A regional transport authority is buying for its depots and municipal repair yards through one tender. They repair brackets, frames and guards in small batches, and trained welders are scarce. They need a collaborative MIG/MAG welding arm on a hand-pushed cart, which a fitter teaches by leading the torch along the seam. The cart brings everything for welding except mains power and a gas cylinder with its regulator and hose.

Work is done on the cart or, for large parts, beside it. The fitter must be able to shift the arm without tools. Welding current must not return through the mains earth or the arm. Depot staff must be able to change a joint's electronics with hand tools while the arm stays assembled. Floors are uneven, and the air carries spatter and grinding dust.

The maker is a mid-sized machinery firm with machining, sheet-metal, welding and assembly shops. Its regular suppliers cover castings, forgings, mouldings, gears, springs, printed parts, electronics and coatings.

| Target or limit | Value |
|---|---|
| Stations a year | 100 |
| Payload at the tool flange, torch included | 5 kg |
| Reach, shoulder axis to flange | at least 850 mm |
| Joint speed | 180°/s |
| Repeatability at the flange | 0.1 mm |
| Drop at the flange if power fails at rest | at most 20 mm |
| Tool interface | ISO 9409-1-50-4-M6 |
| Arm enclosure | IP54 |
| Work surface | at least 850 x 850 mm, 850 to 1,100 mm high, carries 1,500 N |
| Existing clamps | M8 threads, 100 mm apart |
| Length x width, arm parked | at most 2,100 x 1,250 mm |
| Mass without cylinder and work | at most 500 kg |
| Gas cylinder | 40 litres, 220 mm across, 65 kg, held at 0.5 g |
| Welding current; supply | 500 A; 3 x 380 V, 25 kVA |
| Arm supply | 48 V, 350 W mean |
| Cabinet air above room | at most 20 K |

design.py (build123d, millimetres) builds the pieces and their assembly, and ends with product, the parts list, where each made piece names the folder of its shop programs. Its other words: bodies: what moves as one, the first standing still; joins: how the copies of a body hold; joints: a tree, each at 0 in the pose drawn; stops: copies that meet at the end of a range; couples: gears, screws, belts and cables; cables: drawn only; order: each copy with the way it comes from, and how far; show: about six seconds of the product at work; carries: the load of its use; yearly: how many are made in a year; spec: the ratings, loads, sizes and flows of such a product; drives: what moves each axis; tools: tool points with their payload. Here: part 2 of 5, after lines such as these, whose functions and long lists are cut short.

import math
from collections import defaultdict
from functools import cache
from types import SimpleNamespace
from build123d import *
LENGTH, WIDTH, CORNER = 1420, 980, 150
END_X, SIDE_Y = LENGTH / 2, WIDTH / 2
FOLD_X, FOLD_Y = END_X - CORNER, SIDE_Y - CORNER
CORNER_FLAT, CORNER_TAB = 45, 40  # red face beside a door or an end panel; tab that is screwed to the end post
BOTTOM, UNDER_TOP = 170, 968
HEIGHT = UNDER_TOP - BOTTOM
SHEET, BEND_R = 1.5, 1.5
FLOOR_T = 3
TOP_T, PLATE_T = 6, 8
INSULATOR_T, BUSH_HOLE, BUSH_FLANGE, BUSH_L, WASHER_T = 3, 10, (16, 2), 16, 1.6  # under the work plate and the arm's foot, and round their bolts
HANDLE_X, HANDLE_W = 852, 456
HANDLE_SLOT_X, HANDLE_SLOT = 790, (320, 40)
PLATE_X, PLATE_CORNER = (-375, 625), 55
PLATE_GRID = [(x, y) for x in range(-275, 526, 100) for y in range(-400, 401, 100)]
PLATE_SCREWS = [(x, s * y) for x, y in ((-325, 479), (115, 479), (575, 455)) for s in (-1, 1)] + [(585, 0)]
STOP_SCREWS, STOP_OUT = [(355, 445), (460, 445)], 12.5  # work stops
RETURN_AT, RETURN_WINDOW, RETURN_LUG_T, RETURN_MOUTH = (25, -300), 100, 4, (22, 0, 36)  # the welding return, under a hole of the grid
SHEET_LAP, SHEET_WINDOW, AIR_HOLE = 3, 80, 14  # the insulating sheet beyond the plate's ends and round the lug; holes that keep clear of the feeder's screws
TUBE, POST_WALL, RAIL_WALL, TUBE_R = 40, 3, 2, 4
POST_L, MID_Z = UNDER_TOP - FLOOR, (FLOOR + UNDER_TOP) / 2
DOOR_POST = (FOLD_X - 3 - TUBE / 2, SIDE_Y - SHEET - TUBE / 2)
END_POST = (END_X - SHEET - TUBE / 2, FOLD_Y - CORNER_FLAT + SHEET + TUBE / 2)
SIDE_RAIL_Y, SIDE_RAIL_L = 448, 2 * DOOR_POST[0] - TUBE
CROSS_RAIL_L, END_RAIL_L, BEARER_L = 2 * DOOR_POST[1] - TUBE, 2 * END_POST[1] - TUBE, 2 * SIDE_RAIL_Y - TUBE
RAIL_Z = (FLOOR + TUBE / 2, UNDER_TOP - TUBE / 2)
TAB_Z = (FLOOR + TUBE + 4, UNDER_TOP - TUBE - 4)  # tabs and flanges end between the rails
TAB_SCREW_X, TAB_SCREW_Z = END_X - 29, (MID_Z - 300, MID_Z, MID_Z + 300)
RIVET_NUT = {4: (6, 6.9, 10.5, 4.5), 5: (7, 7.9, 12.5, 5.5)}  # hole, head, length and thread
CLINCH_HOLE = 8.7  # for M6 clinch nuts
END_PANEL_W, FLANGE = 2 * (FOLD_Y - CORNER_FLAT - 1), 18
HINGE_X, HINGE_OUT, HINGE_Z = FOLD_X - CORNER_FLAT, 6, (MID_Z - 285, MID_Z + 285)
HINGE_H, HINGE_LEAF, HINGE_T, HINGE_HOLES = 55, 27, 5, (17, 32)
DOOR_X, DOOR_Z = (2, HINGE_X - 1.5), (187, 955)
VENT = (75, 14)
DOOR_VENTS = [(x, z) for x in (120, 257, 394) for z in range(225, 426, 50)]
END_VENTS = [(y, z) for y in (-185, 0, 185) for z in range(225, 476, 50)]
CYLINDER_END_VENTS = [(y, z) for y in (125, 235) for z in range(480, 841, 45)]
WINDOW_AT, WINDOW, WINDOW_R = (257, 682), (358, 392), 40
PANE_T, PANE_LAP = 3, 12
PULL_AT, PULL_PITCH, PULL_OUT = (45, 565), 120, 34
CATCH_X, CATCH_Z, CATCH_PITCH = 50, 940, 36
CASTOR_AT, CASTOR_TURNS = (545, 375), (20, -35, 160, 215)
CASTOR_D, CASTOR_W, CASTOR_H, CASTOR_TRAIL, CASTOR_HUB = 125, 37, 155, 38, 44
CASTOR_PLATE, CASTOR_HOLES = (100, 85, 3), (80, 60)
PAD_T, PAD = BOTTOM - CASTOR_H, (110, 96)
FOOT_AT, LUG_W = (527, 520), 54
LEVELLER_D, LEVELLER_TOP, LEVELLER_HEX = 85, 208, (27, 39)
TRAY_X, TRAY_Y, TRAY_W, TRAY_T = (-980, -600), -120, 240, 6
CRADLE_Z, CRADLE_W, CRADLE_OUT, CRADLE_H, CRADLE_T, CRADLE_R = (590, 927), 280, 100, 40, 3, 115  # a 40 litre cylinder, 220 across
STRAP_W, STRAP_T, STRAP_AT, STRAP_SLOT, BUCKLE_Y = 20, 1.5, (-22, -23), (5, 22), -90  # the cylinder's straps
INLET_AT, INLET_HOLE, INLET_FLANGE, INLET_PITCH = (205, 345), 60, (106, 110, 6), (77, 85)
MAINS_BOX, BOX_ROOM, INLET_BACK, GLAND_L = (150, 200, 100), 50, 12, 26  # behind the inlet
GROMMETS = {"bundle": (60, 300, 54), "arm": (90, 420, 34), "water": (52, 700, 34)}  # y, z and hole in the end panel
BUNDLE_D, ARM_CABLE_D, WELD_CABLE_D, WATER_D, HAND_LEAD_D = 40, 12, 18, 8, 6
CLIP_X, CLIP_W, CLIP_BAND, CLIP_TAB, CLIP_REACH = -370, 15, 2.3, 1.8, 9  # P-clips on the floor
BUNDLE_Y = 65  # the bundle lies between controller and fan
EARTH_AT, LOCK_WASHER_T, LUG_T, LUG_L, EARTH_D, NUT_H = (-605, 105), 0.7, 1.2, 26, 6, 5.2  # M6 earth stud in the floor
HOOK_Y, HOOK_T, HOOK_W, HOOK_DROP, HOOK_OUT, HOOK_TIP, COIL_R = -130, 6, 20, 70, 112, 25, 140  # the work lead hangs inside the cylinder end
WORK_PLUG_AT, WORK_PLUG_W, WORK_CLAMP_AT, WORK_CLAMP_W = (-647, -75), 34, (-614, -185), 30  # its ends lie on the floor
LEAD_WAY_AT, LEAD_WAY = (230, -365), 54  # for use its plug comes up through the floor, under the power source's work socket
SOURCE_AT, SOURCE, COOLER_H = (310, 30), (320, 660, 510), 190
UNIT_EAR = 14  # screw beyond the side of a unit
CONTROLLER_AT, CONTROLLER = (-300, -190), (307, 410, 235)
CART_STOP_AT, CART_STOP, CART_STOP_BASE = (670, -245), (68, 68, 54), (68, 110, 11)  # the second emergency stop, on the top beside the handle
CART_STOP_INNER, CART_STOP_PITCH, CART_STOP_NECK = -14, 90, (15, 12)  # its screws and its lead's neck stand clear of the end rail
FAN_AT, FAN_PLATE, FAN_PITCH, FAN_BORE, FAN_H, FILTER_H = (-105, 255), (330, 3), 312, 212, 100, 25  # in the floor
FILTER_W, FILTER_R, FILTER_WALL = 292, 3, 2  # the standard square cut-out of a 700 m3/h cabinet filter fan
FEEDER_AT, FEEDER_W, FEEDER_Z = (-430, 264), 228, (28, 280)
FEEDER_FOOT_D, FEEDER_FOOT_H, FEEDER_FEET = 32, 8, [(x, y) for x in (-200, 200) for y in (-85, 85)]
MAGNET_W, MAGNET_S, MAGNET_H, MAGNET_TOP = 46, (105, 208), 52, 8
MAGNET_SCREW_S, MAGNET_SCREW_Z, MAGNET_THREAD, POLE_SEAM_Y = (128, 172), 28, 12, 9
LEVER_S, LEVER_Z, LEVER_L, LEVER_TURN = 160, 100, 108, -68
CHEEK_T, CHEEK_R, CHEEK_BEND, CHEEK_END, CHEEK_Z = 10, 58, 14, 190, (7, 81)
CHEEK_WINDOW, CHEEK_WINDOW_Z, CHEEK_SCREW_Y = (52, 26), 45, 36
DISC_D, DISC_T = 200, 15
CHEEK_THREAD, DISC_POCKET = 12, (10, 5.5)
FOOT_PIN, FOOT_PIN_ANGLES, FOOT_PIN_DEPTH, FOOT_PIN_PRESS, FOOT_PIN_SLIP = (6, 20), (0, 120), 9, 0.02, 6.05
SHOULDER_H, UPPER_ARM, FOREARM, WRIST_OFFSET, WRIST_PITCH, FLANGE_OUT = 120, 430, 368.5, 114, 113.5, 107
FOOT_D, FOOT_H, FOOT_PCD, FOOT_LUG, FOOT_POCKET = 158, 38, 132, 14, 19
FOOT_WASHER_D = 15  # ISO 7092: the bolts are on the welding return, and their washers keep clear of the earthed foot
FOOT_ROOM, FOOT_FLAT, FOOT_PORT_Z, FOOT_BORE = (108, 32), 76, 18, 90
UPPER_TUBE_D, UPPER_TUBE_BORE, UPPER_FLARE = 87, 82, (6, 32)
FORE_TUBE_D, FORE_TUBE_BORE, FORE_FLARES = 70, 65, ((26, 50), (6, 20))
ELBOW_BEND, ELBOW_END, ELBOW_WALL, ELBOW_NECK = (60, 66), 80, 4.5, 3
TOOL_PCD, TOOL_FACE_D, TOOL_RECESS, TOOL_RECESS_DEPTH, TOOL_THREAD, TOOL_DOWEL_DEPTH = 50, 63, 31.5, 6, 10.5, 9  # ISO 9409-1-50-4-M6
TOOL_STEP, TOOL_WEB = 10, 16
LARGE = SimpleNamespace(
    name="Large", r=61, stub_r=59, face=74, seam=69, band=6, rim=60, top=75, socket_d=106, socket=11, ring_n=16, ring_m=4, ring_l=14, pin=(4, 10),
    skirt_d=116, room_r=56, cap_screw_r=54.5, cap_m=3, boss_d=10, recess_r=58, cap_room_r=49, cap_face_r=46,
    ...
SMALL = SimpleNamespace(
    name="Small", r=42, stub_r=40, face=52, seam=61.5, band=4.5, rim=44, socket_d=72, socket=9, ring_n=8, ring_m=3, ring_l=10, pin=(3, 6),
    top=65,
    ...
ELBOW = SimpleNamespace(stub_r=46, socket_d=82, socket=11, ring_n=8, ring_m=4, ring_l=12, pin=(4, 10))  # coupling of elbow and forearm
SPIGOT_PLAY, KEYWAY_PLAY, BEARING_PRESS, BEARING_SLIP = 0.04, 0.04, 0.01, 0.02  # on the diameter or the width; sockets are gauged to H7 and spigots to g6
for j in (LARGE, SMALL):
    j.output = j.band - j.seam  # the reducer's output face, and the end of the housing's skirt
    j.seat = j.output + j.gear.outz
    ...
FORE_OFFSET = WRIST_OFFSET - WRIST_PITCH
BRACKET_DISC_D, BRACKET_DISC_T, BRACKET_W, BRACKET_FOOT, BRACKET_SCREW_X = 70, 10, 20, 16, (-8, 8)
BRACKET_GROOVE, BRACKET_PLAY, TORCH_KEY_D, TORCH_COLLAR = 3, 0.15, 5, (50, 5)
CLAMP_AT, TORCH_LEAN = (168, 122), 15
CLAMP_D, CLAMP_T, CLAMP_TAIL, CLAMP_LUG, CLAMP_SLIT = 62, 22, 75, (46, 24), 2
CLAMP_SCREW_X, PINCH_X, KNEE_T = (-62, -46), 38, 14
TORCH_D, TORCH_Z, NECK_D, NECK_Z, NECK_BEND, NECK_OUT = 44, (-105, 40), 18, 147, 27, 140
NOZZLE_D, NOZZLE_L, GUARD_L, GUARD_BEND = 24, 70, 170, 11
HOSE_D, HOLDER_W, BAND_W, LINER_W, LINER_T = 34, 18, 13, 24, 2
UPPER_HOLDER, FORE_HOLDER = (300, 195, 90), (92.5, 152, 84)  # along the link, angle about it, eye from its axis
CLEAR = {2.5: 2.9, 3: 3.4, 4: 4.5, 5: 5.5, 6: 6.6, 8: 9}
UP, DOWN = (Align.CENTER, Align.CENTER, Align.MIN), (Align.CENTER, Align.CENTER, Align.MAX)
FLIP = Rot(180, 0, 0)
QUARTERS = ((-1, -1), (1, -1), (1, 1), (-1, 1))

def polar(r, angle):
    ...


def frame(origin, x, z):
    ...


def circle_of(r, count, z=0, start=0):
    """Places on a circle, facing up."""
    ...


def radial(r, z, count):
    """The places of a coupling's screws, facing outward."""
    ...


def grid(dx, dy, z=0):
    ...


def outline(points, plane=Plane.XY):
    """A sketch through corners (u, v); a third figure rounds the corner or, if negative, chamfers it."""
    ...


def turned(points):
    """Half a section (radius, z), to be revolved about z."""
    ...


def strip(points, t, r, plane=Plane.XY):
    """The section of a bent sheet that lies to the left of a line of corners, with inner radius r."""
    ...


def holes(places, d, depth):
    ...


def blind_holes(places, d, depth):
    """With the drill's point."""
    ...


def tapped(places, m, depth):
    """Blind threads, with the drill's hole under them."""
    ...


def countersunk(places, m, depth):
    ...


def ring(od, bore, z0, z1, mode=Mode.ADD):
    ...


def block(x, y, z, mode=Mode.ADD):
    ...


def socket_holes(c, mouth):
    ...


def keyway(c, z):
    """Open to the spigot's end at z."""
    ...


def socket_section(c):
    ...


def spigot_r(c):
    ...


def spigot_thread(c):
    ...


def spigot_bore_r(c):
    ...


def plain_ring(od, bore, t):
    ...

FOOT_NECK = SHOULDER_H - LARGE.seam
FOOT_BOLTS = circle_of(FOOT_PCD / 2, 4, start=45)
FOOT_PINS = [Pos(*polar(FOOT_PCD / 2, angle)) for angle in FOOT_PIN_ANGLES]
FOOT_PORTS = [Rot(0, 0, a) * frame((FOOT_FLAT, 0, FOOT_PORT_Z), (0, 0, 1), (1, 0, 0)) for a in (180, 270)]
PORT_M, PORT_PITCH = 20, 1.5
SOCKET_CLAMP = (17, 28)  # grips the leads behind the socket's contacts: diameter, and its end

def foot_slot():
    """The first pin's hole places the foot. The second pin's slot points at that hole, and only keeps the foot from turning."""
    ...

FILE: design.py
@cache
def make_foot():
    j, (room_d, room_h) = LARGE, FOOT_ROOM
    floor = FOOT_NECK - j.socket
    with BuildPart() as part:
        revolve(turned([(room_d / 2, 0), (FOOT_D / 2, 0, -0.5), (FOOT_D / 2, FOOT_H, 3), (j.stub_r, FOOT_H, 1), (j.stub_r, FOOT_NECK), (j.socket_d / 2, FOOT_NECK, -0.5), (j.socket_d / 2, floor),
                        (FOOT_BORE / 2, floor), (FOOT_BORE / 2, room_h), (room_d / 2, room_h)]), Axis.Z)
        with BuildSketch(Plane.XY.offset(FOOT_LUG)):  # recesses for the bolts' heads
            with PolarLocations(FOOT_PCD / 2 + 10, 4, 45):
                SlotCenterToCenter(20, FOOT_POCKET)
        extrude(amount=FOOT_H, mode=Mode.SUBTRACT)
        holes([Pos(0, 0, FOOT_LUG) * at for at in FOOT_BOLTS], BUSH_HOLE, FOOT_LUG)
        blind_holes([FOOT_PINS[0] * FLIP], FOOT_PIN_SLIP, FOOT_PIN_DEPTH + 1)
        extrude(foot_slot(), FOOT_PIN_DEPTH + 1, mode=Mode.SUBTRACT)
        with Locations(*FOOT_PORTS):
            Box(2 * FOOT_NECK, 60, 10, align=UP, mode=Mode.SUBTRACT)
        holes(FOOT_PORTS, PORT_M, FOOT_FLAT - room_d / 2 + 2)
        socket_holes(j, Pos(0, 0, FOOT_NECK))
    return part.part


def tube_end(c, band, straight, flare, d, bore):
    """Outside and inside of a link tube's end, from the socket's mouth at z = 0 to the plain tube."""
    inner = spigot_bore_r(c)
    outside = [(spigot_r(c), -c.socket, -0.5), (spigot_r(c), band), (c.stub_r, band), (c.stub_r, band + straight, 6), (d / 2, band + flare, 20)]
    return outside, [(inner, -c.socket), (inner, band + straight), (bore / 2, band + straight + 2 * (inner - bore / 2))] if inner > bore / 2 + 1 else [(bore / 2, -c.socket)]


def link_tube(length, ends, couplings):
    (out0, in0), (out1, in1) = ends
    turn = lambda points: [(p[0], length - p[1], *p[2:]) for p in points]
    with BuildPart() as part:
        revolve(turned(out0 + turn(out1)[::-1] + turn(in1) + in0[::-1]), Axis.Z)
        for c, mouth, way in zip(couplings, (0, length), (-1, 1)):
            holes(radial(c.socket_d / 2, mouth + way * c.socket / 2, c.ring_n), c.ring_m, spigot_thread(c) + 1)
            keyway(c, mouth + way * c.socket)
    return part.part


UPPER_TUBE_L, FORE_TUBE_L = UPPER_ARM - 2 * LARGE.face, FOREARM - ELBOW_END - SMALL.face
UPPER_ENDS = 2 * [tube_end(LARGE, LARGE.band, *UPPER_FLARE, UPPER_TUBE_D, UPPER_TUBE_BORE)]
FORE_ENDS = [tube_end(ELBOW, 0, *FORE_FLARES[0], FORE_TUBE_D, FORE_TUBE_BORE), tube_end(SMALL, SMALL.band, *FORE_FLARES[1], FORE_TUBE_D, FORE_TUBE_BORE)]


@cache
def make_upper_tube():
    return link_tube(UPPER_TUBE_L, UPPER_ENDS, (LARGE, LARGE))


@cache
def make_forearm_tube():
    return link_tube(FORE_TUBE_L, FORE_ENDS, (ELBOW, SMALL))


ELBOW_MOUTHS = (frame((0, LARGE.face, 0), (0, 0, 1), (0, 1, 0)), frame((0, FORE_OFFSET, ELBOW_END), (0, -1, 0), (0, 0, 1)))


def elbow_line(angle):
    """A section's plane on the way round the elbow."""
    (y, z), (c, s) = ELBOW_BEND, polar(1, angle)
    return Plane((0, y - (y - FORE_OFFSET) * s, z - z * c), x_dir=(1, 0, 0), z_dir=(0, -c, s))


def elbow_bend(wall=0, neck=0):
    """Lofted from the joint's diameter down to the forearm's; a room is necked at its ends, to leave the sockets their shoulders."""
    with BuildPart() as part:
        for k in range(7):
            ease = (1 - math.cos(math.pi * (k / 6) ** 1.5)) / 2
            with BuildSketch(elbow_line(90 * k / 6)):
                Circle(LARGE.stub_r + (ELBOW.stub_r - LARGE.stub_r) * ease - 0.4 - wall - neck * (k / 3 - 1) ** 2)
        loft()
    return part.part


ELBOW_COLLARS = (LARGE.face - ELBOW_BEND[0] + 0.5, ELBOW_END - ELBOW_BEND[1] + 0.5)


def elbow_skin(stock=0):
    with BuildPart() as part:
        add(elbow_bend())
        for c, mouth, long in zip((LARGE, ELBOW), ELBOW_MOUTHS, ELBOW_COLLARS):
            with Locations(mouth * Pos(0, 0, stock)):
                Cylinder(c.stub_r, long + stock, align=DOWN)
    return part.part


def elbow_room(reach=0):
    with BuildPart() as part:
        add(elbow_bend(ELBOW_WALL, ELBOW_NECK))
        for c, mouth, long in zip((LARGE, ELBOW), ELBOW_MOUTHS, ELBOW_COLLARS):
            with Locations(mouth * Pos(0, 0, reach)):
                Cylinder(c.stub_r - ELBOW_WALL - ELBOW_NECK - 1, long + reach, align=DOWN)
    return part.part


@cache
def make_elbow():
    with BuildPart() as part:
        add(elbow_skin())
        add(elbow_room(), mode=Mode.SUBTRACT)
        for c, mouth in zip((LARGE, ELBOW), ELBOW_MOUTHS):
            revolve(mouth * turned(socket_section(c)), Axis(mouth), mode=Mode.SUBTRACT)
            socket_holes(c, mouth)
    return part.part


TOOL_L = FLANGE_OUT - SMALL.seam
TOOL_SCREWS = circle_of(TOOL_PCD / 2, 4, start=45)
TOOL_DOWEL, TOOL_MOUTH = Pos(-TOOL_PCD / 2, 0, 0), Pos(0, 0, -TOOL_L) * FLIP


@cache
def make_tool_flange():
    """Its face, z = 0, is ISO 9409-1-50-4-M6: a spigot 63 h8, a recess 31.5 H7 and a blind hole 6 H7."""
    j, floor, spigot = SMALL, SMALL.socket - TOOL_L, TOOL_FACE_D / 2 - 0.01
    with BuildPart() as part:
        revolve(turned([(0, -TOOL_RECESS_DEPTH), (TOOL_RECESS / 2, -TOOL_RECESS_DEPTH), (TOOL_RECESS / 2, 0, -0.5), (spigot, 0, -0.5), (spigot, -TOOL_STEP), (j.stub_r, -TOOL_STEP, 2), (j.stub_r, -TOOL_L),
                        (j.socket_d / 2, -TOOL_L, -0.5), (j.socket_d / 2, floor), (j.socket_d / 2 - 3, floor), (j.socket_d / 2 - 3, -TOOL_WEB), (0, -TOOL_WEB)]), Axis.Z)
        tapped(TOOL_SCREWS, 6, TOOL_THREAD)
        blind_holes([TOOL_DOWEL], 6, TOOL_DOWEL_DEPTH + 0.5)
        socket_holes(j, TOOL_MOUTH)
    return part.part


@cache
def make_base_socket():
    d, end = SOCKET_CLAMP
    with BuildPart() as part:
        revolve(turned([(0, -end), (d / 2, -end, 2), (d / 2, -14), (PORT_M / 2, -14), (PORT_M / 2, 0), (14, 0), (14, 4), (11, 4), (11, 14), (0, 14)]), Axis.Z)
    return part.part


@cache
def make_base_plug():
    with BuildPart() as part:
        revolve(turned([(0, 14), (11, 14), (11, 5), (14, 5), (14, 24, 1), (11, 24), (11, 42), (8, 54), (0, 54)]), Axis.Z)
    return part.part


@cache
def make_port_cover():
    with BuildPart() as part:
        revolve(turned([(0, -12), (PORT_M / 2, -12), (PORT_M / 2, 0), (16, 0), (16, 8, 2), (0, 8)]), Axis.Z)
    return part.part


# ---------------------------------------------------------------- torch

CLAMP_PLACE = Pos(CLAMP_AT[0], 0, CLAMP_AT[1]) * Rot(0, -TORCH_LEAN, 0)
NECK_PLACE = Pos(0, 0, NECK_Z) * Rot(0, -NECK_BEND, 0)
GUARD_PLACE = Pos(0, 0, TORCH_Z[0]) * Rot(0, 180 + GUARD_BEND, 0)
PINCH_PLACE = frame((PINCH_X, CLAMP_LUG[1] / 2, 0), (1, 0, 0), (0, 1, 0))
DISC_HEAD, DISC_PILOT, DOWEL_SLIP = 4, 4, 6.1  # under the heads of the four flange screws, into the tool flange, and round its dowel
DISC_SUNK = [Pos(x, 0, -DISC_PILOT) * FLIP for x in BRACKET_SCREW_X]
BRACKET_SEAT, TORCH_KEY = BRACKET_DISC_T - BRACKET_GROOVE, Pos(-TORCH_D / 2, 0, CLAMP_T / 2)
ARM_THREADS = [([Pos(x, 0, BRACKET_SEAT) * FLIP for x in BRACKET_SCREW_X], 6, 15.5), ([CLAMP_PLACE * Pos(x, 0, -CLAMP_T / 2) for x in CLAMP_SCREW_X], 5, 9.5)]


@cache
def make_bracket_disc():
    with BuildPart() as part:
        revolve(turned([(0, -DISC_PILOT), (TOOL_RECESS / 2 - 0.02, -DISC_PILOT, -0.5), (TOOL_RECESS / 2 - 0.02, 0), (BRACKET_DISC_D / 2, 0), (BRACKET_DISC_D / 2, BRACKET_DISC_T, -1), (0, BRACKET_DISC_T)]), Axis.Z)
        screws = [Pos(0, 0, BRACKET_DISC_T) * at for at in TOOL_SCREWS]
        holes(screws, CLEAR[6], BRACKET_DISC_T)
        holes(screws, 11, BRACKET_DISC_T - DISC_HEAD)
        holes([Pos(0, 0, BRACKET_DISC_T) * TOOL_DOWEL], DOWEL_SLIP, BRACKET_DISC_T)
        w = (BRACKET_W + BRACKET_PLAY) / 2
        block((-BRACKET_DISC_D, BRACKET_DISC_D), (-w, w), (BRACKET_SEAT, BRACKET_DISC_T), Mode.SUBTRACT)  # the groove that keeps the arm from turning
        countersunk(DISC_SUNK, 6, BRACKET_DISC_T + DISC_PILOT)
    return part.part


@cache
def make_bracket_arm():
    knee = lambda x, z: tuple((CLAMP_PLACE * Pos(x, 0, z - CLAMP_T / 2)).position)[::2]
    z, end = BRACKET_DISC_T, -CLAMP_D / 2 - 5
    with BuildPart() as part:
        extrude(outline([(-BRACKET_FOOT, BRACKET_SEAT), (BRACKET_FOOT, BRACKET_SEAT), (BRACKET_FOOT, z + 9, 12), (*knee(-66, -KNEE_T), 20), (*knee(end, -KNEE_T), 3), knee(end, 0), knee(-CLAMP_TAIL, 0), (-BRACKET_FOOT, z + 17, 12)], Plane.XZ), BRACKET_W / 2, both=True)
        for threads in ARM_THREADS:
            tapped(*threads)
    return part.part


def clamp_outline():
    with BuildSketch() as sketch:
        Circle(CLAMP_D / 2)
        Rectangle(CLAMP_TAIL, BRACKET_W, align=(Align.MAX, Align.CENTER))
        Rectangle(*CLAMP_LUG, align=(Align.MIN, Align.CENTER))
        fillet([v for v in sketch.vertices() if abs(math.hypot(v.X, v.Y) - CLAMP_D / 2) < 0.01], 7)
    return sketch.sketch


@cache
def make_torch_clamp():
    with BuildPart() as part:
        extrude(clamp_outline(), CLAMP_T / 2, both=True)
        ring(TORCH_D, 0, -CLAMP_T / 2, CLAMP_T / 2, Mode.SUBTRACT)
        holes([TORCH_KEY], TORCH_KEY_D, CLAMP_T)
        block((0, CLAMP_LUG[0]), (-CLAMP_SLIT / 2, CLAMP_SLIT / 2), (-CLAMP_T, CLAMP_T), Mode.SUBTRACT)
        holes([Pos(x, 0, CLAMP_T / 2) for x in CLAMP_SCREW_X], CLEAR[5], CLAMP_T)
        holes([PINCH_PLACE], 5, CLAMP_LUG[1])
        holes([PINCH_PLACE], CLEAR[5], CLAMP_LUG[1] / 2)
    return part.part


@cache
def make_torch_body():
    """Its collar stops on the clamp, and its round key sets the way that the neck points."""
    z0, z1 = TORCH_Z
    with BuildPart() as part:
        revolve(turned([(0, z0), (TORCH_D / 2 - 2, z0), (TORCH_D / 2, z0 + 20), (TORCH_D / 2, z1 - 16), (TORCH_D / 2 - 5, z1 - 12), (TORCH_D / 2 - 5, z1, 2), (0, z1)]), Axis.Z)
        ring(TORCH_COLLAR[0], 0, -CLAMP_T / 2 - TORCH_COLLAR[1], -CLAMP_T / 2)
        with Locations(TORCH_KEY):
            Cylinder((TORCH_KEY_D - KEYWAY_PLAY) / 2, CLAMP_T, align=DOWN)
    return part.part


@cache
def make_torch_neck():
    with BuildPart() as part:
        with BuildLine() as path:
            FilletPolyline((0, 0, TORCH_Z[1]), (0, 0, NECK_Z), (NECK_PLACE * Pos(0, 0, NECK_OUT - NOZZLE_L)).position, radius=110)
        with BuildSketch(Plane.XY.offset(TORCH_Z[1])):
            Circle(NECK_D / 2)
        sweep(path=path.line)
        ring(26, 0, TORCH_Z[1], TORCH_Z[1] + 24)
    return part.part


@cache
def make_torch_nozzle():
    """Gas nozzle round the contact tip; its mouth is z = 0."""
    with BuildPart() as part:
        revolve(turned([(0, -NOZZLE_L), (NOZZLE_D / 2, -NOZZLE_L, -1), (NOZZLE_D / 2, -22), (9, 0), (7.5, 0), (9.5, -30), (4, -30), (3, -2), (0, -2)]), Axis.Z)
    return part.part


@cache
def make_hose_guard():
    """The coil that keeps the hose from kinking behind the torch."""
    turns = [p for z in range(14, GUARD_L - 10, 12) for p in ((16.5, z), (20, z + 2), (20, z + 6), (16.5, z + 8))]
    with BuildPart() as part:
        revolve(GUARD_PLACE * turned([(0, -6), (16.5, -6), *turns, (16.5, GUARD_L), (0, GUARD_L)]), Axis(GUARD_PLACE))
        split(bisect_by=Plane.XY.offset(TORCH_Z[0]), keep=Keep.BOTTOM)
    return part.part


def hose_holder(d, eye):
    """A steel band with a worm lock round the link's liner, and a screwed eye for the hose."""
    r = d / 2 + LINER_T
    with BuildPart() as part:
        ring(2 * r + 1.4, 2 * r, -BAND_W / 2, BAND_W / 2)
        with BuildSketch():
            with Locations((r + 0.2, 0)):
                Rectangle(eye - r, 6, align=(Align.MIN, Align.CENTER))
            with Locations((eye, 0)):
                Circle(HOSE_D / 2 + 3)
                Circle(HOSE_D / 2 + 1, mode=Mode.SUBTRACT)
        extrude(amount=HOLDER_W / 2, both=True)
        with Locations(Pos((r + eye - HOSE_D / 2) / 2, 0, 0) * Rot(90, 0, 0)):  # the eye's screw
            Cylinder(4.5, 15)
        worm = Rot(0, 0, 200) * Pos(r + 5.2, 0, 0) * Rot(90, 0, 0)
        with Locations(worm):
            Box(10, BAND_W + 2, 18)
        with BuildSketch(Plane(worm).offset(9)):
            RegularPolygon(3.5, 6, major_radius=False)
        extrude(amount=8)
    return part.part


def holder_liner(d):
    with BuildPart() as part:
        ring(d + 2 * LINER_T, d, -LINER_W / 2, LINER_W / 2)
    return part.part


@cache
def make_upper_hose_holder():
    return hose_holder(UPPER_TUBE_D, UPPER_HOLDER[2])


@cache
def make_upper_holder_liner():
    return holder_liner(UPPER_TUBE_D)


@cache
def make_forearm_hose_holder():
    return hose_holder(2 * ELBOW.stub_r, FORE_HOLDER[2])


@cache
def make_forearm_holder_liner():
    return holder_liner(2 * ELBOW.stub_r)


# ---------------------------------------------------------------- magnet base

CHEEK_FOLD = 2 * CHEEK_R - math.sqrt(3) * MAGNET_W / 2  # along a leg, where the cheek bends
CHEEK_LINE = [tuple((Rot(0, 0, 60 * s) * Pos(along, -s * MAGNET_W / 2)).position)[:2] for s, along in ((1, CHEEK_END), (1, CHEEK_FOLD), (-1, CHEEK_FOLD), (-1, CHEEK_END))]
CHEEK_SLOPE = ((MAGNET_S[0] - 12, CHEEK_Z[1]), (MAGNET_S[0] + 6, MAGNET_H))
CHEEK_TOP_SCREWS = [Pos(CHEEK_R + CHEEK_T / 2, s * CHEEK_SCREW_Y) for s in (-1, 0, 1)]
CHEEK_SIDE_SCREWS = [Rot(0, 0, 60 * s) * frame((along, -s * (MAGNET_W / 2 + CHEEK_T), MAGNET_SCREW_Z), (1, 0, 0), (0, -s, 0)) for s in (-1, 1) for along in MAGNET_SCREW_S]
MAGNET_SCREWS = [frame((along, s * MAGNET_W / 2, MAGNET_SCREW_Z), (1, 0, 0), (0, s, 0)) for s in (-1, 1) for along in MAGNET_SCREW_S]
DISC_SCREWS = [Rot(0, 0, 60 + 120 * k) * at for k in range(3) for at in CHEEK_TOP_SCREWS]


@cache
def make_base_cheek():
    with BuildPart() as part:
        extrude(strip(CHEEK_LINE, CHEEK_T, CHEEK_BEND, Plane.XY.offset(CHEEK_Z[0])), CHEEK_Z[1] - CHEEK_Z[0], dir=(0, 0, 1))
        for s in (-1, 1):  # the legs are lower than the middle
            extrude(Rot(0, 0, 60 * s) * outline([*CHEEK_SLOPE, (CHEEK_END + 1, MAGNET_H), (CHEEK_END + 1, CHEEK_Z[1])], Plane.XZ), MAGNET_W, both=True, mode=Mode.SUBTRACT)
        with BuildSketch(Plane.YZ.offset(CHEEK_R)):
            with Locations((0, CHEEK_WINDOW_Z)):
                SlotOverall(*CHEEK_WINDOW)
        extrude(amount=CHEEK_T, mode=Mode.SUBTRACT)
        holes(CHEEK_SIDE_SCREWS, CLEAR[6], CHEEK_T)
        tapped([Pos(0, 0, CHEEK_Z[1]) * at for at in CHEEK_TOP_SCREWS], 5, CHEEK_THREAD)
    return part.part


@cache
def make_base_disc():
    """Screwed straight to the cheeks; carries the foot and its two pins."""
    with BuildPart() as part:
        Cylinder(DISC_D / 2, DISC_T, align=DOWN)
        holes(FOOT_BOLTS, 8, DISC_T)
        blind_holes(FOOT_PINS, FOOT_PIN[0], FOOT_PIN_DEPTH + 0.5)
        holes(DISC_SCREWS, CLEAR[5], DISC_T)
        holes(DISC_SCREWS, *DISC_POCKET)
    return part.part


PAD_HOLES = ((FOOT_BOLTS, BUSH_HOLE + 0.2), (FOOT_PINS, FOOT_PIN[0] + 0.2))


@cache
def make_insulating_pad():
    """Closes the foot from below. A laminate, which doesn't creep under the bolts' 5 MPa."""
    with BuildPart() as part:
        Cylinder(FOOT_D / 2, INSULATOR_T, align=DOWN)
        for places, d in PAD_HOLES:
            holes(places, d, INSULATOR_T)
    return part.part


@cache
def make_insulating_bush():
    (d, t), bore, r = BUSH_FLANGE, 4.1, BUSH_HOLE / 2 - 0.1
    with BuildPart() as part:
        revolve(turned([(bore, -BUSH_L), (r, -BUSH_L, -0.3), (r, 0), (d / 2, 0), (d / 2, t), (bore, t)]), Axis.Z)
    return part.part


@cache
def make_plate_washer():
    return plain_ring(BUSH_FLANGE[0], 8.4, WASHER_T)


@cache
def make_foot_washer():
    return plain_ring(FOOT_WASHER_D, 8.4, WASHER_T)


def magnet_plan(z):
    return outline([(MAGNET_S[0], -MAGNET_W / 2), (MAGNET_S[1], -MAGNET_W / 2, 17), (MAGNET_S[1], MAGNET_W / 2, 17), (MAGNET_S[0], MAGNET_W / 2)], Plane.XY.offset(z))


@cache
def make_magnet():
    with BuildPart() as part:
        extrude(magnet_plan(0), MAGNET_H)
        holes(MAGNET_SCREWS, 6, MAGNET_THREAD)
        with Locations(*[(MAGNET_S[1], s * POLE_SEAM_Y) for s in (-1, 1)]):  # seams between the poles
            Box(3, 1, MAGNET_H, align=UP, mode=Mode.SUBTRACT)
    return part.part


@cache
def make_magnet_top():
    with BuildPart() as part:
        extrude(magnet_plan(MAGNET_H), MAGNET_TOP)
        chamfer(part.faces().sort_by(Axis.Z)[-1].edges(), 1)
        holes([Pos(LEVER_S, 0, MAGNET_H + MAGNET_TOP)], 12.1, MAGNET_TOP)
    return part.part


@cache
def make_magnet_lever():
    with BuildPart() as part:
        ring(12, 0, MAGNET_H, LEVER_Z)
        ring(22, 0, MAGNET_H + MAGNET_TOP, LEVER_Z - 18)
        with Locations(Pos(0, 0, LEVER_Z) * Rot(90, 0, 0)):
            Cylinder(13, 22)
            Cylinder(8, 25)  # the pivot's washers and screw
            Cylinder(4.5, 29)
        handle = Pos(0, 0, LEVER_Z) * Rot(0, 98, 0)
        revolve(handle * turned([(0, 0), (6, 0), (6, 34), (9, 36), (9, LEVER_L, 3), (0, LEVER_L)]), Axis(handle))
    return part.part


# ---------------------------------------------------------------- cart

def square_tube(length, wall):
    with BuildPart() as part:
        with BuildSketch():
            RectangleRounded(TUBE, TUBE, TUBE_R)
            RectangleRounded(TUBE - 2 * wall, TUBE - 2 * wall, TUBE_R - wall, mode=Mode.SUBTRACT)
        extrude(amount=length / 2, both=True)
    return part.part


def on_tube(across, along):
    """A hole's mouth on a tube's -y face."""
    return frame((across, -TUBE / 2, along), (1, 0, 0), (0, -1, 0))


HINGE_SCREW_Z = [z + s * HINGE_HOLES[1] / 2 for z in HINGE_Z for s in (-1, 1)]
DOOR_POST_HOLES = [on_tube(HINGE_X + HINGE_HOLES[0] - DOOR_POST[0], z - MID_Z) for z in HINGE_SCREW_Z]
END_POST_HOLES = [on_tube(TAB_SCREW_X - END_POST[0], z - MID_Z) for z in TAB_SCREW_Z]
CATCH_HOLES = [on_tube(CATCH_Z - RAIL_Z[1], s * CATCH_X + t * CATCH_PITCH / 2) for s in (-1, 1) for t in (-1, 1)]


def drilled_tube(length, wall, places, m):
    """With countersunk holes for rivet nuts."""
    hole, head = RIVET_NUT[m][:2]
    with BuildPart() as part:
        add(square_tube(length, wall))
        with Locations(*places):
            CounterSinkHole(hole / 2, head / 2, wall, 90)
    return part.part


@cache
def make_door_post():
    return drilled_tube(POST_L, POST_WALL, DOOR_POST_HOLES, 5)


@cache
def make_end_post():
    return drilled_tube(POST_L, POST_WALL, END_POST_HOLES, 5)


@cache
def make_catch_rail():
    return drilled_tube(SIDE_RAIL_L, RAIL_WALL, CATCH_HOLES, 4)


@cache
def make_side_rail():
    return square_tube(SIDE_RAIL_L, RAIL_WALL)


@cache
def make_cross_rail():
    return square_tube(CROSS_RAIL_L, RAIL_WALL)


@cache
def make_end_rail():
    return square_tube(END_RAIL_L, RAIL_WALL)


@cache
def make_bearer():
    return square_tube(BEARER_L, RAIL_WALL)


def unit_screws(size, z=0):
    return grid(size[0] + 2 * UNIT_EAR, size[1] - 120, z)


FLOOR_SCREWS = [Pos(*at) * screw for at, size in ((SOURCE_AT, SOURCE), (CONTROLLER_AT, CONTROLLER)) for screw in unit_screws(size)]
CLIPS = {"Bundle clip": (BUNDLE_D, Pos(CLIP_X, BUNDLE_Y) * Rot(0, 0, -90)), "Hand lead clip": (HAND_LEAD_D, Pos(CLIP_X, 140) * Rot(0, 0, 90)), "Arm cable clip": (ARM_CABLE_D, Pos(CLIP_X, 190) * Rot(0, 0, 90))}
CLIP_SCREWS = [at * Pos(d / 2 + CLIP_REACH, 0) for d, at in CLIPS.values()]
FAN_SCREWS = grid(FAN_PITCH, FAN_PITCH)
CLINCH_NUTS = FLOOR_SCREWS + CLIP_SCREWS + [Pos(*FAN_AT) * at for at in FAN_SCREWS]
PLATE_BOLTS, FEEDER_BOLTS = [Pos(*p) for p in PLATE_SCREWS], [Pos(*FEEDER_AT) * Pos(*p) for p in FEEDER_FEET]
PLATE_HOLES = ((PLATE_BOLTS, BUSH_HOLE + 0.2), ([at for at in FEEDER_BOLTS if at.position.X > PLATE_X[0]], AIR_HOLE))
CART_STOP_WAY, CART_STOP_SCREWS = Pos(CART_STOP_INNER, 0), [Pos(CART_STOP_INNER, s * CART_STOP_PITCH / 2) for s in (-1, 1)]
CART_STOP_THREADS = [Pos(*CART_STOP_AT) * at for at in CART_STOP_SCREWS]


def filter_opening():
    with BuildSketch() as sketch:
        RectangleRounded(FILTER_W, FILTER_W, FILTER_R)
    return sketch.sketch


@cache
def make_floor():
    x, y, cut = END_X - SHEET, SIDE_Y - SHEET, CORNER + 1
    with BuildPart() as part:
        extrude(outline([(sx * a, sy * b) for sx, sy in QUARTERS for a, b in ((x, y - cut), (x - cut, y))[::sx * sy]]), -FLOOR_T)
        holes(CLINCH_NUTS, CLINCH_HOLE, FLOOR_T)
        extrude(Pos(*FAN_AT) * filter_opening(), -FLOOR_T, mode=Mode.SUBTRACT)
        holes([Pos(*EARTH_AT)], CLEAR[6], FLOOR_T)
        holes([Pos(*LEAD_WAY_AT)], LEAD_WAY, FLOOR_T)
    return part.part


@cache
def make_top():
    half = [(HANDLE_X, HANDLE_W / 2, 10), (FOLD_X, SIDE_Y, 5), (-FOLD_X, SIDE_Y, 5), (-END_X, FOLD_Y, 5)]
    with BuildPart() as part:
        extrude(outline(half + [(x, -y, r) for x, y, r in half[::-1]]), -TOP_T)
        with BuildSketch():
            with Locations((HANDLE_SLOT_X, 0)):
                RectangleRounded(*HANDLE_SLOT[::-1], 12)
        extrude(amount=-TOP_T, mode=Mode.SUBTRACT)
        holes(*PLATE_HOLES[0], TOP_T)
        holes(FEEDER_BOLTS, CLEAR[6], TOP_T)
        holes([Pos(*RETURN_AT)], RETURN_WINDOW, TOP_T)
        holes([Pos(*CART_STOP_AT) * CART_STOP_WAY], CART_STOP_NECK[0] + 1, TOP_T)
        holes(CART_STOP_THREADS, 5, TOP_T)
    return part.part


def plate_outline(lap=0):
    x0, x1, y, corner = PLATE_X[0] - lap, PLATE_X[1] + lap, SIDE_Y, PLATE_CORNER + 10 + lap
    return outline([(x0, -y, 20), (x1, -y, -corner), (x1, y, -corner), (x0, y, 20)])


PLATE_THREADS = [Pos(*p) for p in PLATE_GRID + STOP_SCREWS]


@cache
def make_work_plate():
    with BuildPart() as part:
        extrude(plate_outline(), -PLATE_T)
        for places, d in PLATE_HOLES:
            holes(places, d, PLATE_T)
        holes(PLATE_THREADS, 8, PLATE_T)
    return part.part


@cache
def make_insulating_sheet():
    """Parts the work plate from the earthed frame, so that no welding current can come back through the mains' earth."""
    with BuildPart() as part:
        extrude(plate_outline(SHEET_LAP), -INSULATOR_T)
        for places, d in PLATE_HOLES:
            holes(places, d, INSULATOR_T)
        holes([Pos(*RETURN_AT)], SHEET_WINDOW, INSULATOR_T)
    return part.part


@cache
def make_lead_hook():
    """Welded under the upper end rail."""
    w, x, y = HOOK_W / 2, HOOK_W / 2 + HOOK_OUT, -HOOK_DROP
    with BuildPart() as part:
        extrude(outline([(-w, 0), (-w, y - HOOK_W, 20), (x + 12, y - HOOK_W, 20), (x + 12, y + HOOK_TIP, 5), (x, y + HOOK_TIP, 5), (x, y, 8), (w, y, 8), (w, 0)]), HOOK_T / 2, both=True)
    return part.part


PAD_FOOT = (FOOT_AT[0] - CASTOR_AT[0], FOOT_AT[1] - CASTOR_AT[1])


@cache
def make_castor_pad():
    """Carries a castor, and a levelling foot on its lug."""
    (w, d), (fx, fy), lug = (v / 2 for v in PAD), PAD_FOOT, LUG_W / 2
    with BuildPart() as part:
        extrude(outline([(-w, -d, 6), (w, -d, 6), (w, d, 6), (fx + lug, d, 8), (fx + lug, fy + lug, 8), (fx - lug, fy + lug, 8), (fx - lug, d + 20), (-w, d)]), PAD_T / 2, both=True)
        holes(grid(*CASTOR_HOLES, PAD_T / 2), 8, PAD_T)
        holes([Pos(fx, fy, PAD_T / 2)], 16, PAD_T)
    return part.part


@cache
def make_lock_pad():
    with BuildPart() as part:
        with BuildSketch():
            RectangleRounded(*PAD, 6)
        extrude(amount=PAD_T / 2, both=True)
        holes(grid(*CASTOR_HOLES, PAD_T / 2), 8, PAD_T)
    return part.part

@cache
def make_cylinder_tray():
    (x0, x1), y = TRAY_X, TRAY_W / 2
    with BuildPart() as part:
        with BuildSketch():
            with Locations((x0 + y, 0)):
                Circle(y)
                Rectangle(x1 - x0 - y, TRAY_W, align=(Align.MIN, Align.CENTER))
        extrude(amount=-TRAY_T)
    return part.part


CRADLE_LINE = [(CRADLE_W / 2, -CRADLE_H), (CRADLE_W / 2, 0), (-CRADLE_W / 2, 0), (-CRADLE_W / 2, -CRADLE_H)]
CRADLE_CENTRE = -CRADLE_R - 30


@cache
def make_cradle():
    with BuildPart() as part:
        extrude(strip(CRADLE_LINE, CRADLE_T, CRADLE_T, Plane.YZ), CRADLE_OUT, dir=(-1, 0, 0))
        holes([Pos(CRADLE_CENTRE, 0, 0)], 2 * CRADLE_R, CRADLE_T)
        with BuildSketch(Plane.XZ):  # for the cylinder's strap
            with Locations(STRAP_AT):
                RectangleRounded(*STRAP_SLOT, 1)
        extrude(amount=CRADLE_W, both=True, mode=Mode.SUBTRACT)
    return part.part


@cache
def make_cylinder_strap():
    """Runs through the cradle's slots, behind the cylinder and round it."""
    back, x, z = STRAP_AT[0] - STRAP_SLOT[0] / 2, -CRADLE_OUT, STRAP_AT[1]
    with BuildPart() as part:
        with BuildSketch(Plane.XY.offset(z)):
            with Locations(((back - CRADLE_OUT) / 2, 0)):
                RectangleRounded(back + CRADLE_OUT + 2 * STRAP_T, CRADLE_W + 2 * STRAP_T, STRAP_T)
                Rectangle(back + CRADLE_OUT, CRADLE_W, mode=Mode.SUBTRACT)
            with Locations((-CRADLE_OUT - 15, BUCKLE_Y - 35)):
                Circle(14.5)
        extrude(amount=STRAP_W / 2, both=True)
        block((x - 8, x + 2), (BUCKLE_Y - 18, BUCKLE_Y + 18), (z - STRAP_W / 2 - 3, z + STRAP_W / 2 + 3))  # the buckle that is sewn to it
        block((x - 11, x - 8), (BUCKLE_Y - 4, BUCKLE_Y + 16), (z - STRAP_W / 2, z + STRAP_W / 2))  # the cam's lever
    return part.part


CORNER_LINE = [(END_X - CORNER_TAB, FOLD_Y - CORNER_FLAT), (END_X, FOLD_Y - CORNER_FLAT), (END_X, FOLD_Y), (FOLD_X, SIDE_Y), (HINGE_X, SIDE_Y)]
BEND_ZONE = SHEET + BEND_R


def corner_panel(hand):
    """The panel at the corner (+x, +y), or its mirror image at (+x, -y)."""
    edge = FOLD_Y - CORNER_FLAT
    with BuildPart() as part:
        extrude(strip(CORNER_LINE, SHEET, BEND_R, Plane.XY.offset(BOTTOM)), HEIGHT, dir=(0, 0, 1))
        for z in ((BOTTOM, TAB_Z[0]), (TAB_Z[1], UNDER_TOP)):
            block((END_X - CORNER_TAB, END_X), (edge, edge + BEND_ZONE), z, Mode.SUBTRACT)
        holes([frame((TAB_SCREW_X, edge, z), (1, 0, 0), (0, -1, 0)) for z in TAB_SCREW_Z], CLEAR[6], SHEET)
        holes([frame((HINGE_X + HINGE_HOLES[0], SIDE_Y, z), (1, 0, 0), (0, 1, 0)) for z in HINGE_SCREW_Z], CLEAR[6], SHEET)
        if hand < 0:
            mirror(about=Plane.XZ, mode=Mode.REPLACE)
    return part.part


@cache
def make_left_corner_panel():
    return corner_panel(1)


@cache
def make_right_corner_panel():
    return corner_panel(-1)


def vents(places):
    with BuildSketch(Plane.XZ) as sketch:
        with Locations(*places):
            SlotOverall(*VENT)
    return sketch.sketch


def on_face(x, z):
    """A hole's mouth on the outer face, y = 0, of a door or an end panel."""
    return frame((x, 0, z), (1, 0, 0), (0, -1, 0))


def flanged(a, b):
    return [(a, FLANGE), (a, 0), (b, 0), (b, FLANGE)]


def end_panel(slots, openings=()):
    w = END_PANEL_W / 2
    with BuildPart() as part:
        block((BEND_ZONE - w, w - BEND_ZONE), (0, SHEET), (BOTTOM, UNDER_TOP))
        extrude(strip(flanged(-w, w), SHEET, BEND_R, Plane.XY.offset(TAB_Z[0])), TAB_Z[1] - TAB_Z[0], dir=(0, 0, 1))
        extrude(vents(slots), SHEET, both=True, mode=Mode.SUBTRACT)
        for x, z, d in openings:
            holes([on_face(x, z)], d, SHEET)
    return part.part


@cache
def make_handle_end_panel():
    return end_panel(END_VENTS)


INLET_SCREWS = [(INLET_AT[0] + a * INLET_PITCH[0] / 2, INLET_AT[1] + b * INLET_PITCH[1] / 2) for a, b in QUARTERS]


@cache
def make_cylinder_end_panel():
    openings = [*GROMMETS.values(), (*INLET_AT, INLET_HOLE), *((*p, CLEAR[5]) for p in INLET_SCREWS)]
    return end_panel([(-y, z) for y, z in CYLINDER_END_VENTS], [(-y, z, d) for y, z, d in openings])


PULL_SCREW_Z = [PULL_AT[1] + s * PULL_PITCH / 2 for s in (-1, 1)]


def door(hand, window=False):
    """Hinged at +x if hand is 1, else at -x."""
    (x0, x1), (z0, z1) = sorted(hand * x for x in DOOR_X), DOOR_Z
    with BuildPart() as part:
        extrude(strip(flanged(x0, x1), SHEET, BEND_R, Plane.XY.offset(z0 + BEND_ZONE)), z1 - z0 - 2 * BEND_ZONE, dir=(0, 0, 1))
        extrude(strip(flanged(z0, z1), SHEET, BEND_R, Plane((x0 + BEND_ZONE, 0, 0), (0, 0, 1), (-1, 0, 0))), x1 - x0 - 2 * BEND_ZONE, dir=(1, 0, 0))
        extrude(vents([(hand * x, z) for x, z in DOOR_VENTS]), SHEET, both=True, mode=Mode.SUBTRACT)
        holes([on_face(hand * (HINGE_X - HINGE_HOLES[0]), z) for z in HINGE_SCREW_Z], CLEAR[5], SHEET)
        holes([on_face(hand * PULL_AT[0], z) for z in PULL_SCREW_Z], CLEAR[6], SHEET)
        if window:
            with BuildSketch(Plane.XZ):
                with Locations(WINDOW_AT):
                    RectangleRounded(*WINDOW, WINDOW_R)
            extrude(amount=-SHEET, mode=Mode.SUBTRACT)
    return part.part


@cache
def make_left_door():
    return door(-1)


@cache
def make_right_door():
    return door(1)


@cache
def make_window_door():
    return door(1, True)


@cache
def make_window_pane():
    with BuildPart() as part:
        with BuildSketch():
            RectangleRounded(WINDOW[0] + 2 * PANE_LAP, WINDOW[1] + 2 * PANE_LAP, WINDOW_R + PANE_LAP)
        extrude(amount=-PANE_T)
    return part.part


# Bought fittings

HINGE_SCREWS = [frame((HINGE_HOLES[0], HINGE_OUT - HINGE_T, s * HINGE_HOLES[1] / 2), (1, 0, 0), (0, -1, 0)) for s in (-1, 1)]


def hinge_leaf(knuckles, pin):
    """The pin's axis is z; the leaf lies toward +x."""
    with BuildPart() as part:
        with BuildSketch(Plane.XZ.offset(-HINGE_OUT)):
            with Locations(((HINGE_LEAF + HINGE_OUT) / 2, 0)):
                RectangleRounded(HINGE_LEAF - HINGE_OUT, HINGE_H, 3)
        extrude(amount=HINGE_T)
        for z in knuckles:
            ring(2 * HINGE_OUT - 1, 0, *z)
            block((1, HINGE_OUT + 4), (HINGE_OUT - HINGE_T, HINGE_OUT), z)
        if pin:
            ring(5, 0, -HINGE_H / 2, HINGE_H / 2)
        else:
            ring(5.1, 0, -HINGE_H / 2, HINGE_H / 2, Mode.SUBTRACT)
        countersunk(HINGE_SCREWS, 5, HINGE_T)
    return part.part


@cache
def make_hinge_frame_leaf():
    return hinge_leaf(((-HINGE_H / 2, -13), (13, HINGE_H / 2)), True)


@cache
def make_hinge_door_leaf():
    return hinge_leaf(((-12.9, 12.9),), False)


@cache
def make_door_pull():
    a, b = PULL_PITCH / 2 + 10, PULL_PITCH / 2 - 9
    with BuildPart() as part:
        extrude(outline([(-a, 0), (-b, 0), (-b, PULL_OUT - 11, 8), (b, PULL_OUT - 11, 8), (b, 0), (a, 0),
                         (a - 1, PULL_OUT - 16, 5), (a - 18, PULL_OUT, 5), (18 - a, PULL_OUT, 5), (1 - a, PULL_OUT - 16, 5)], Plane.YZ), 10, both=True)
        with BuildSketch(Plane.XY.offset(PULL_OUT)):  # a recess in each slanted shoulder
            with GridLocations(0, PULL_PITCH, 1, 2):
                RectangleRounded(11, 12, 2)
        extrude(amount=-16, mode=Mode.SUBTRACT)
        holes([Pos(0, s * PULL_PITCH / 2) * FLIP for s in (-1, 1)], 6, 12)
    return part.part


CATCH_DEPTH = SIDE_Y - SHEET - SIDE_RAIL_Y - TUBE / 2


@cache
def make_door_catch():
    with BuildPart() as part:
        Box(CATCH_PITCH + 12, 14, 3, align=UP)
        Box(24, 14, CATCH_DEPTH, align=UP)
        holes([Pos(s * CATCH_PITCH / 2, 0, 3) for s in (-1, 1)], CLEAR[4], 3)
    return part.part


def mounting_plate():
    with BuildSketch() as sketch:
        RectangleRounded(*CASTOR_PLATE[:2], 7.5)
        with GridLocations(*CASTOR_HOLES, 2, 2):
            Circle(CLEAR[8] / 2, mode=Mode.SUBTRACT)
    return sketch.sketch


AXLE = Pos(-CASTOR_TRAIL, 0, CASTOR_D / 2 - CASTOR_H) * Rot(90, 0, 0)


@cache
def make_castor_plate():
    with BuildPart() as part:
        extrude(mounting_plate(), -CASTOR_PLATE[2])
        revolve(turned([(0, -3), (23, -3), (29, -8), (6, -8), (6, -17.2), (9, -17.2), (6, -20), (0, -20)]), Axis.Z)
    return part.part


@cache
def make_castor_fork():
    w, z = CASTOR_HUB / 2, CASTOR_D / 2 - CASTOR_H
    with BuildPart() as part:
        extrude(strip([(w + 3, z - 20), (w + 3, -14), (-w - 3, -14), (-w - 3, z - 20)], 3, 4.5, Plane.YZ), CASTOR_D, both=True)
        extrude(outline([(32, -14), (32, -25), (8 - CASTOR_TRAIL, z - 14, 12), (-14 - CASTOR_TRAIL, z - 14, 10), (-32 - 8, -25), (-32, -14)], Plane.XZ), CASTOR_D, both=True, mode=Mode.INTERSECT)
        revolve(turned([(0, -14), (32, -14), (29, -8.2), (0, -8.2)]), Axis.Z)
        ring(12.2, 0, -20, 0, Mode.SUBTRACT)
        with Locations(AXLE):
            Cylinder(5, CASTOR_HUB + 20)
        for s in (-1, 1):
            with BuildSketch(Plane(AXLE).offset(s * (w + 3))):
                RegularPolygon(8, 6, major_radius=False)
            extrude(amount=s * 6.5)
    return part.part


@cache
def make_castor_wheel():
    r, w, hub = CASTOR_D / 2, CASTOR_W / 2, CASTOR_HUB / 2 - 0.2
    half = [(5.1, hub), (11, hub), (11, 8), (0.66 * r, 8), (0.66 * r, w - 1), (0.76 * r, w - 1), (0.76 * r, w), (r, w, 6)]
    with BuildPart() as part:
        revolve(AXLE * turned(half + [(p[0], -p[1], *p[2:]) for p in half[::-1]]), Axis(AXLE))
    return part.part


@cache
def make_levelling_foot():
    with BuildPart() as part:
        revolve(turned([(0, 0), (LEVELLER_D / 2, 0), (LEVELLER_D / 2, 14, 4), (16, 24), (8, 28), (8, LEVELLER_TOP, -1), (0, LEVELLER_TOP)]), Axis.Z)
        with BuildSketch(Plane.XY.offset(LEVELLER_HEX[0])):
            RegularPolygon(12, 6, major_radius=False)
        extrude(amount=LEVELLER_HEX[1] - LEVELLER_HEX[0])
        holes(circle_of(30, 2, 24), 9, 24)
    return part.part


@cache
def make_floor_lock():
    with BuildPart() as part:
        extrude(mounting_plate(), -CASTOR_PLATE[2])
        ring(42, 0, -70, 0)
        ring(24, 0, -105, -70)
        extrude(outline([(-24, -50), (20, -50), (92, -30), (92, -54), (20, -84), (-24, -84)], Plane.XZ), 24, both=True)
    return part.part


@cache
def make_floor_lock_shoe():
    with BuildPart() as part:
        revolve(turned([(0, -125), (43, -125, 3), (43, -109, 3), (30, -105), (0, -105)]), Axis.Z)
    return part.part


@cache
def make_floor_lock_pedal():
    with BuildPart() as part:
        extrude(outline([(92, -56), (128, -50), (156, -26), (152, -20), (118, -30), (114, -22), (92, -26)], Plane.XZ), 30, both=True)
    return part.part


def grommet(hole, t=SHEET):
    with BuildPart() as part:
        revolve(turned([(hole / 2 - 4, -t - 3), (hole / 2 + 2, -t - 3, -1.5), (hole / 2 + 2, -t), (hole / 2, -t), (hole / 2, 0), (hole / 2 + 4, 0), (hole / 2 + 4, 3, 1.5), (hole / 2 - 4, 3)]), Axis.Z)
    return part.part


@cache
def make_floor_grommet():
    return grommet(LEAD_WAY, FLOOR_T)


@cache
def make_bundle_grommet():
    return grommet(GROMMETS["bundle"][2])


@cache
def make_cable_grommet():
    return grommet(GROMMETS["arm"][2])


def p_clip(d):
    """The cable runs along y. Band and lining are drawn as one."""
    r = d / 2 + CLIP_BAND
    with BuildPart() as part:
        with BuildSketch(Plane.XZ):
            Rectangle(d / 2 + CLIP_REACH + CLIP_W / 2, CLIP_TAB, align=(Align.MIN, Align.MIN))
            with Locations((0, r)):
                Circle(r)
                Circle(d / 2, mode=Mode.SUBTRACT)
        extrude(amount=CLIP_W / 2, both=True)
        holes([Pos(d / 2 + CLIP_REACH, 0, CLIP_TAB)], 6.4, CLIP_TAB)
    return part.part


@cache
def make_bundle_clip():
    return p_clip(BUNDLE_D)


@cache
def make_hand_lead_clip():
    return p_clip(HAND_LEAD_D)


@cache
def make_arm_cable_clip():
    return p_clip(ARM_CABLE_D)


@cache
def make_rivet_nut(m):
    """Set flush; the collar that folds behind the wall isn't drawn."""
    hole, head, length, threaded = RIVET_NUT[m]
    neck = m / 2 + 0.3
    with BuildPart() as part:
        revolve(turned([(neck, 0), (head / 2, 0), (hole / 2, (hole - head) / 2), (hole / 2, -length), (m / 2, -length), (m / 2, threaded - length), (neck, threaded - length)]), Axis.Z)
    return part.part


@cache
def make_clinch_nut():
    with BuildPart() as part:
        revolve(turned([(3, -0.9), (CLINCH_HOLE / 2, -0.9), (CLINCH_HOLE / 2, 0), (5.5, 0), (5.5, 4), (3, 4)]), Axis.Z)
    return part.part


INLET_NOSE = Pos(0, 0, 60) * Rot(20, 0, 0)


@cache
def make_mains_inlet():
    """IEC 60309 inlet with the workshop's coupler in it; y is up."""
    with BuildPart() as part:
        with BuildSketch():
            RectangleRounded(*INLET_FLANGE[:2], 8)
        extrude(amount=INLET_FLANGE[2])
        ring(INLET_HOLE - 2, 0, -INLET_BACK, 0)
        ring(69.5, 0, INLET_FLANGE[2], 68)
        revolve(INLET_NOSE * turned([(0, 0), (36, 0, 3), (36, 80, 3), (30, 84), (28, 148), (24, 148), (24, 151), (27, 151), (22, 190, 3), (0, 190)]), Axis(INLET_NOSE))
        with Locations(*[INLET_NOSE * Rot(0, 0, angle) * Pos(24.5, 0, 170) * Rot(0, -7, 0) for angle in range(0, 360, 45)]):  # ribs of the gland nut
            Box(4, 3, 30)
        holes(grid(*INLET_PITCH, INLET_FLANGE[2]), CLEAR[5], INLET_FLANGE[2])
    return part.part


@cache
def make_mains_inlet_lid():
    lid = INLET_NOSE * Pos(0, 36, 50) * Rot(-90, 0, 0)
    with BuildPart() as part:
        with Locations(lid):
            Cylinder(40, 12, align=UP)
        chamfer(part.edges().filter_by(GeomType.CIRCLE), 2)
        with Locations(*[lid * Rot(0, 0, angle) * Pos(40, 0, 6) for angle in range(15, 360, 30)]):  # ribs round its rim
            Box(5, 5, 7)
    return part.part


BOX_FACE = -SHEET - MAINS_BOX[2]
BOX_GLANDS = {"source": (36, Pos(-40, -55, BOX_FACE) * FLIP), "controller": (24, Pos(30, -55, BOX_FACE) * FLIP), "fan": (19, Pos(0, -15, BOX_FACE) * FLIP),
              "earth": (19, frame((-20, -MAINS_BOX[1] / 2, BOX_FACE + 30), (1, 0, 0), (0, -1, 0)))}


@cache
def make_mains_box():
    """Covers the inlet's terminals; its breakers are reached through the rear door. y is up."""
    with BuildPart() as part:
        with BuildSketch(Plane.XY.offset(-SHEET)):
            RectangleRounded(*MAINS_BOX[:2], 8)
        extrude(amount=-MAINS_BOX[2])
        block((-54, 54), (15, 60), (BOX_FACE - 6, BOX_FACE))
        for x0, x1 in ((-50, 0), (22, 32)):  # the breakers' levers
            block((x0, x1), (34, 42), (BOX_FACE - 14, BOX_FACE))
        for d, at in BOX_GLANDS.values():
            with Locations(at):
                Cylinder(d / 2, GLAND_L, align=UP)
        holes([Pos(0, 0, -SHEET)], INLET_HOLE, BOX_ROOM)
        holes(grid(*INLET_PITCH, -SHEET), 5, 10)
    return part.part


@cache
def make_return_lug():
    """Its barrel stands square to the tongue."""
    with BuildPart() as part:
        with BuildSketch():
            with Locations((RETURN_MOUTH[0] / 2, 0)):
                SlotCenterToCenter(RETURN_MOUTH[0], 26)
            Circle(4.2, mode=Mode.SUBTRACT)
        extrude(amount=RETURN_LUG_T)
        with Locations(Pos(*RETURN_MOUTH)):
            Cylinder(9.25, RETURN_MOUTH[2], align=DOWN)
        holes([Pos(*RETURN_MOUTH)], 13.5, 26)
    return part.part


@cache
def make_work_lead_plug():
    """EN 60974-12, pin 13. For work beside the cart it takes the place of the work plate's plug. The cable enters at z = 0."""
    with BuildPart() as part:
        revolve(turned([(0, 0), (11, 0), (15, 35), (15, 95), (6.5, 95), (6.5, 120, -1), (0, 120)]), Axis.Z)
        with BuildSketch(Plane.XY.offset(35)):  # grip
            RegularPolygon(WORK_PLUG_W / 2, 6, major_radius=False)
        extrude(amount=55)
        block((0, 9), (-2, 2), (112, 117))  # locking nose
    return part.part


@cache
def make_work_clamp():
    """The cable enters one handle at the origin, along x."""
    half = [(0, 32, 4), (125, 15), (165, 22, 15), (200, 6, 3)]
    with BuildPart() as part:
        with BuildSketch():
            with Locations((0, -21)):
                add(outline([(0, 10), *half, *[(p[0], -p[1], *p[2:]) for p in half[::-1]], (0, -10), (105, 0)]))
            with Locations((168, -21)):  # between the jaws
                SlotOverall(40, 16, mode=Mode.SUBTRACT)
        extrude(amount=WORK_CLAMP_W / 2, both=True)
    return part.part


@cache
def make_return_washer():
    return plain_ring(15, 8.4, LOCK_WASHER_T)


@cache
def make_lock_washer():
    return plain_ring(11, 6.4, LOCK_WASHER_T)


LUG_MOUTH = (0, LUG_L, EARTH_D / 2 + 1)


@cache
def make_earth_lug():
    """Its barrel lies along y."""
    with BuildPart() as part:
        with BuildSketch():
            Circle(6)
            Rectangle(EARTH_D, LUG_L - 10, align=(Align.CENTER, Align.MIN))
            Circle(3.25, mode=Mode.SUBTRACT)
        extrude(amount=LUG_T)
        mouth = frame(LUG_MOUTH, (1, 0, 0), (0, 1, 0))
        with Locations(mouth):
            Cylinder(EARTH_D / 2 + 0.8, 14, align=DOWN)
        holes([mouth], EARTH_D, 10)
    return part.part


# Bought units

def ears(size):
    """Feet along two sides of a unit."""
    with BuildSketch() as sketch:
        with GridLocations(size[0] + UNIT_EAR, size[1] - 120, 2, 2):
            RectangleRounded(3 * UNIT_EAR, 40, 5)
        with Locations(*unit_screws(size)):
            Circle(CLEAR[6] / 2, mode=Mode.SUBTRACT)
    return sketch.sketch


def unit_case(size, louvres):
    """A sheet case on four feet, with louvres in its front at -y."""
    with BuildPart() as part:
        Box(*size, align=UP)
        fillet(part.edges().filter_by(Axis.Y).group_by(Axis.Z)[-1], 8)
        extrude(ears(size), 3)
        for z in louvres:
            block((50 - size[0] / 2, size[0] / 2 - 50), (-size[1] / 2, 8 - size[1] / 2), (z, z + 14), Mode.SUBTRACT)
    return part.part


def on_side(y, z):
    """A place on the side of the power source or the cooler that faces the cylinder end."""
    return frame((-SOURCE[0] / 2, y, z), (0, 1, 0), (-1, 0, 0))


COOLER_PORTS, SOURCE_PORTS = [on_side(y, 117) for y in (190, 230)], {"mains": on_side(290, 200), "controller": on_side(-110, 110)}
OUTPUTS = {name: on_face(x, 60) * Pos(0, 0, SOURCE[1] / 2) for name, x in (("work", -80), ("feeder", 0), ("torch", 80))}


@cache
def make_water_cooler():
    with BuildPart() as part:
        add(unit_case((*SOURCE[:2], COOLER_H), range(40, 150, 28)))
        with Locations(*unit_screws(SOURCE, COOLER_H)):  # brackets for the power source
            Box(3 * UNIT_EAR + 6, 40, 10, align=DOWN)
        holes(unit_screws(SOURCE, COOLER_H), 6, 10)
        with Locations(*COOLER_PORTS):
            Cylinder(9, GLAND_L, align=UP)
    return part.part


@cache
def make_power_source():
    with BuildPart() as part:
        add(unit_case(SOURCE, range(165, 330, 26)))
        with Locations(*OUTPUTS.values(), *SOURCE_PORTS.values()):
            Cylinder(20, GLAND_L, align=UP)
    return part.part


@cache
def make_power_source_panel():
    with BuildPart() as part:
        block((-100, 100), (-SOURCE[1] / 2 - 4, -SOURCE[1] / 2), (380, 490))
        with Locations(*[on_face(x, 415) * Pos(0, 0, SOURCE[1] / 2) for x in (-50, 50)]):
            Cylinder(14, 22, align=UP)
    return part.part
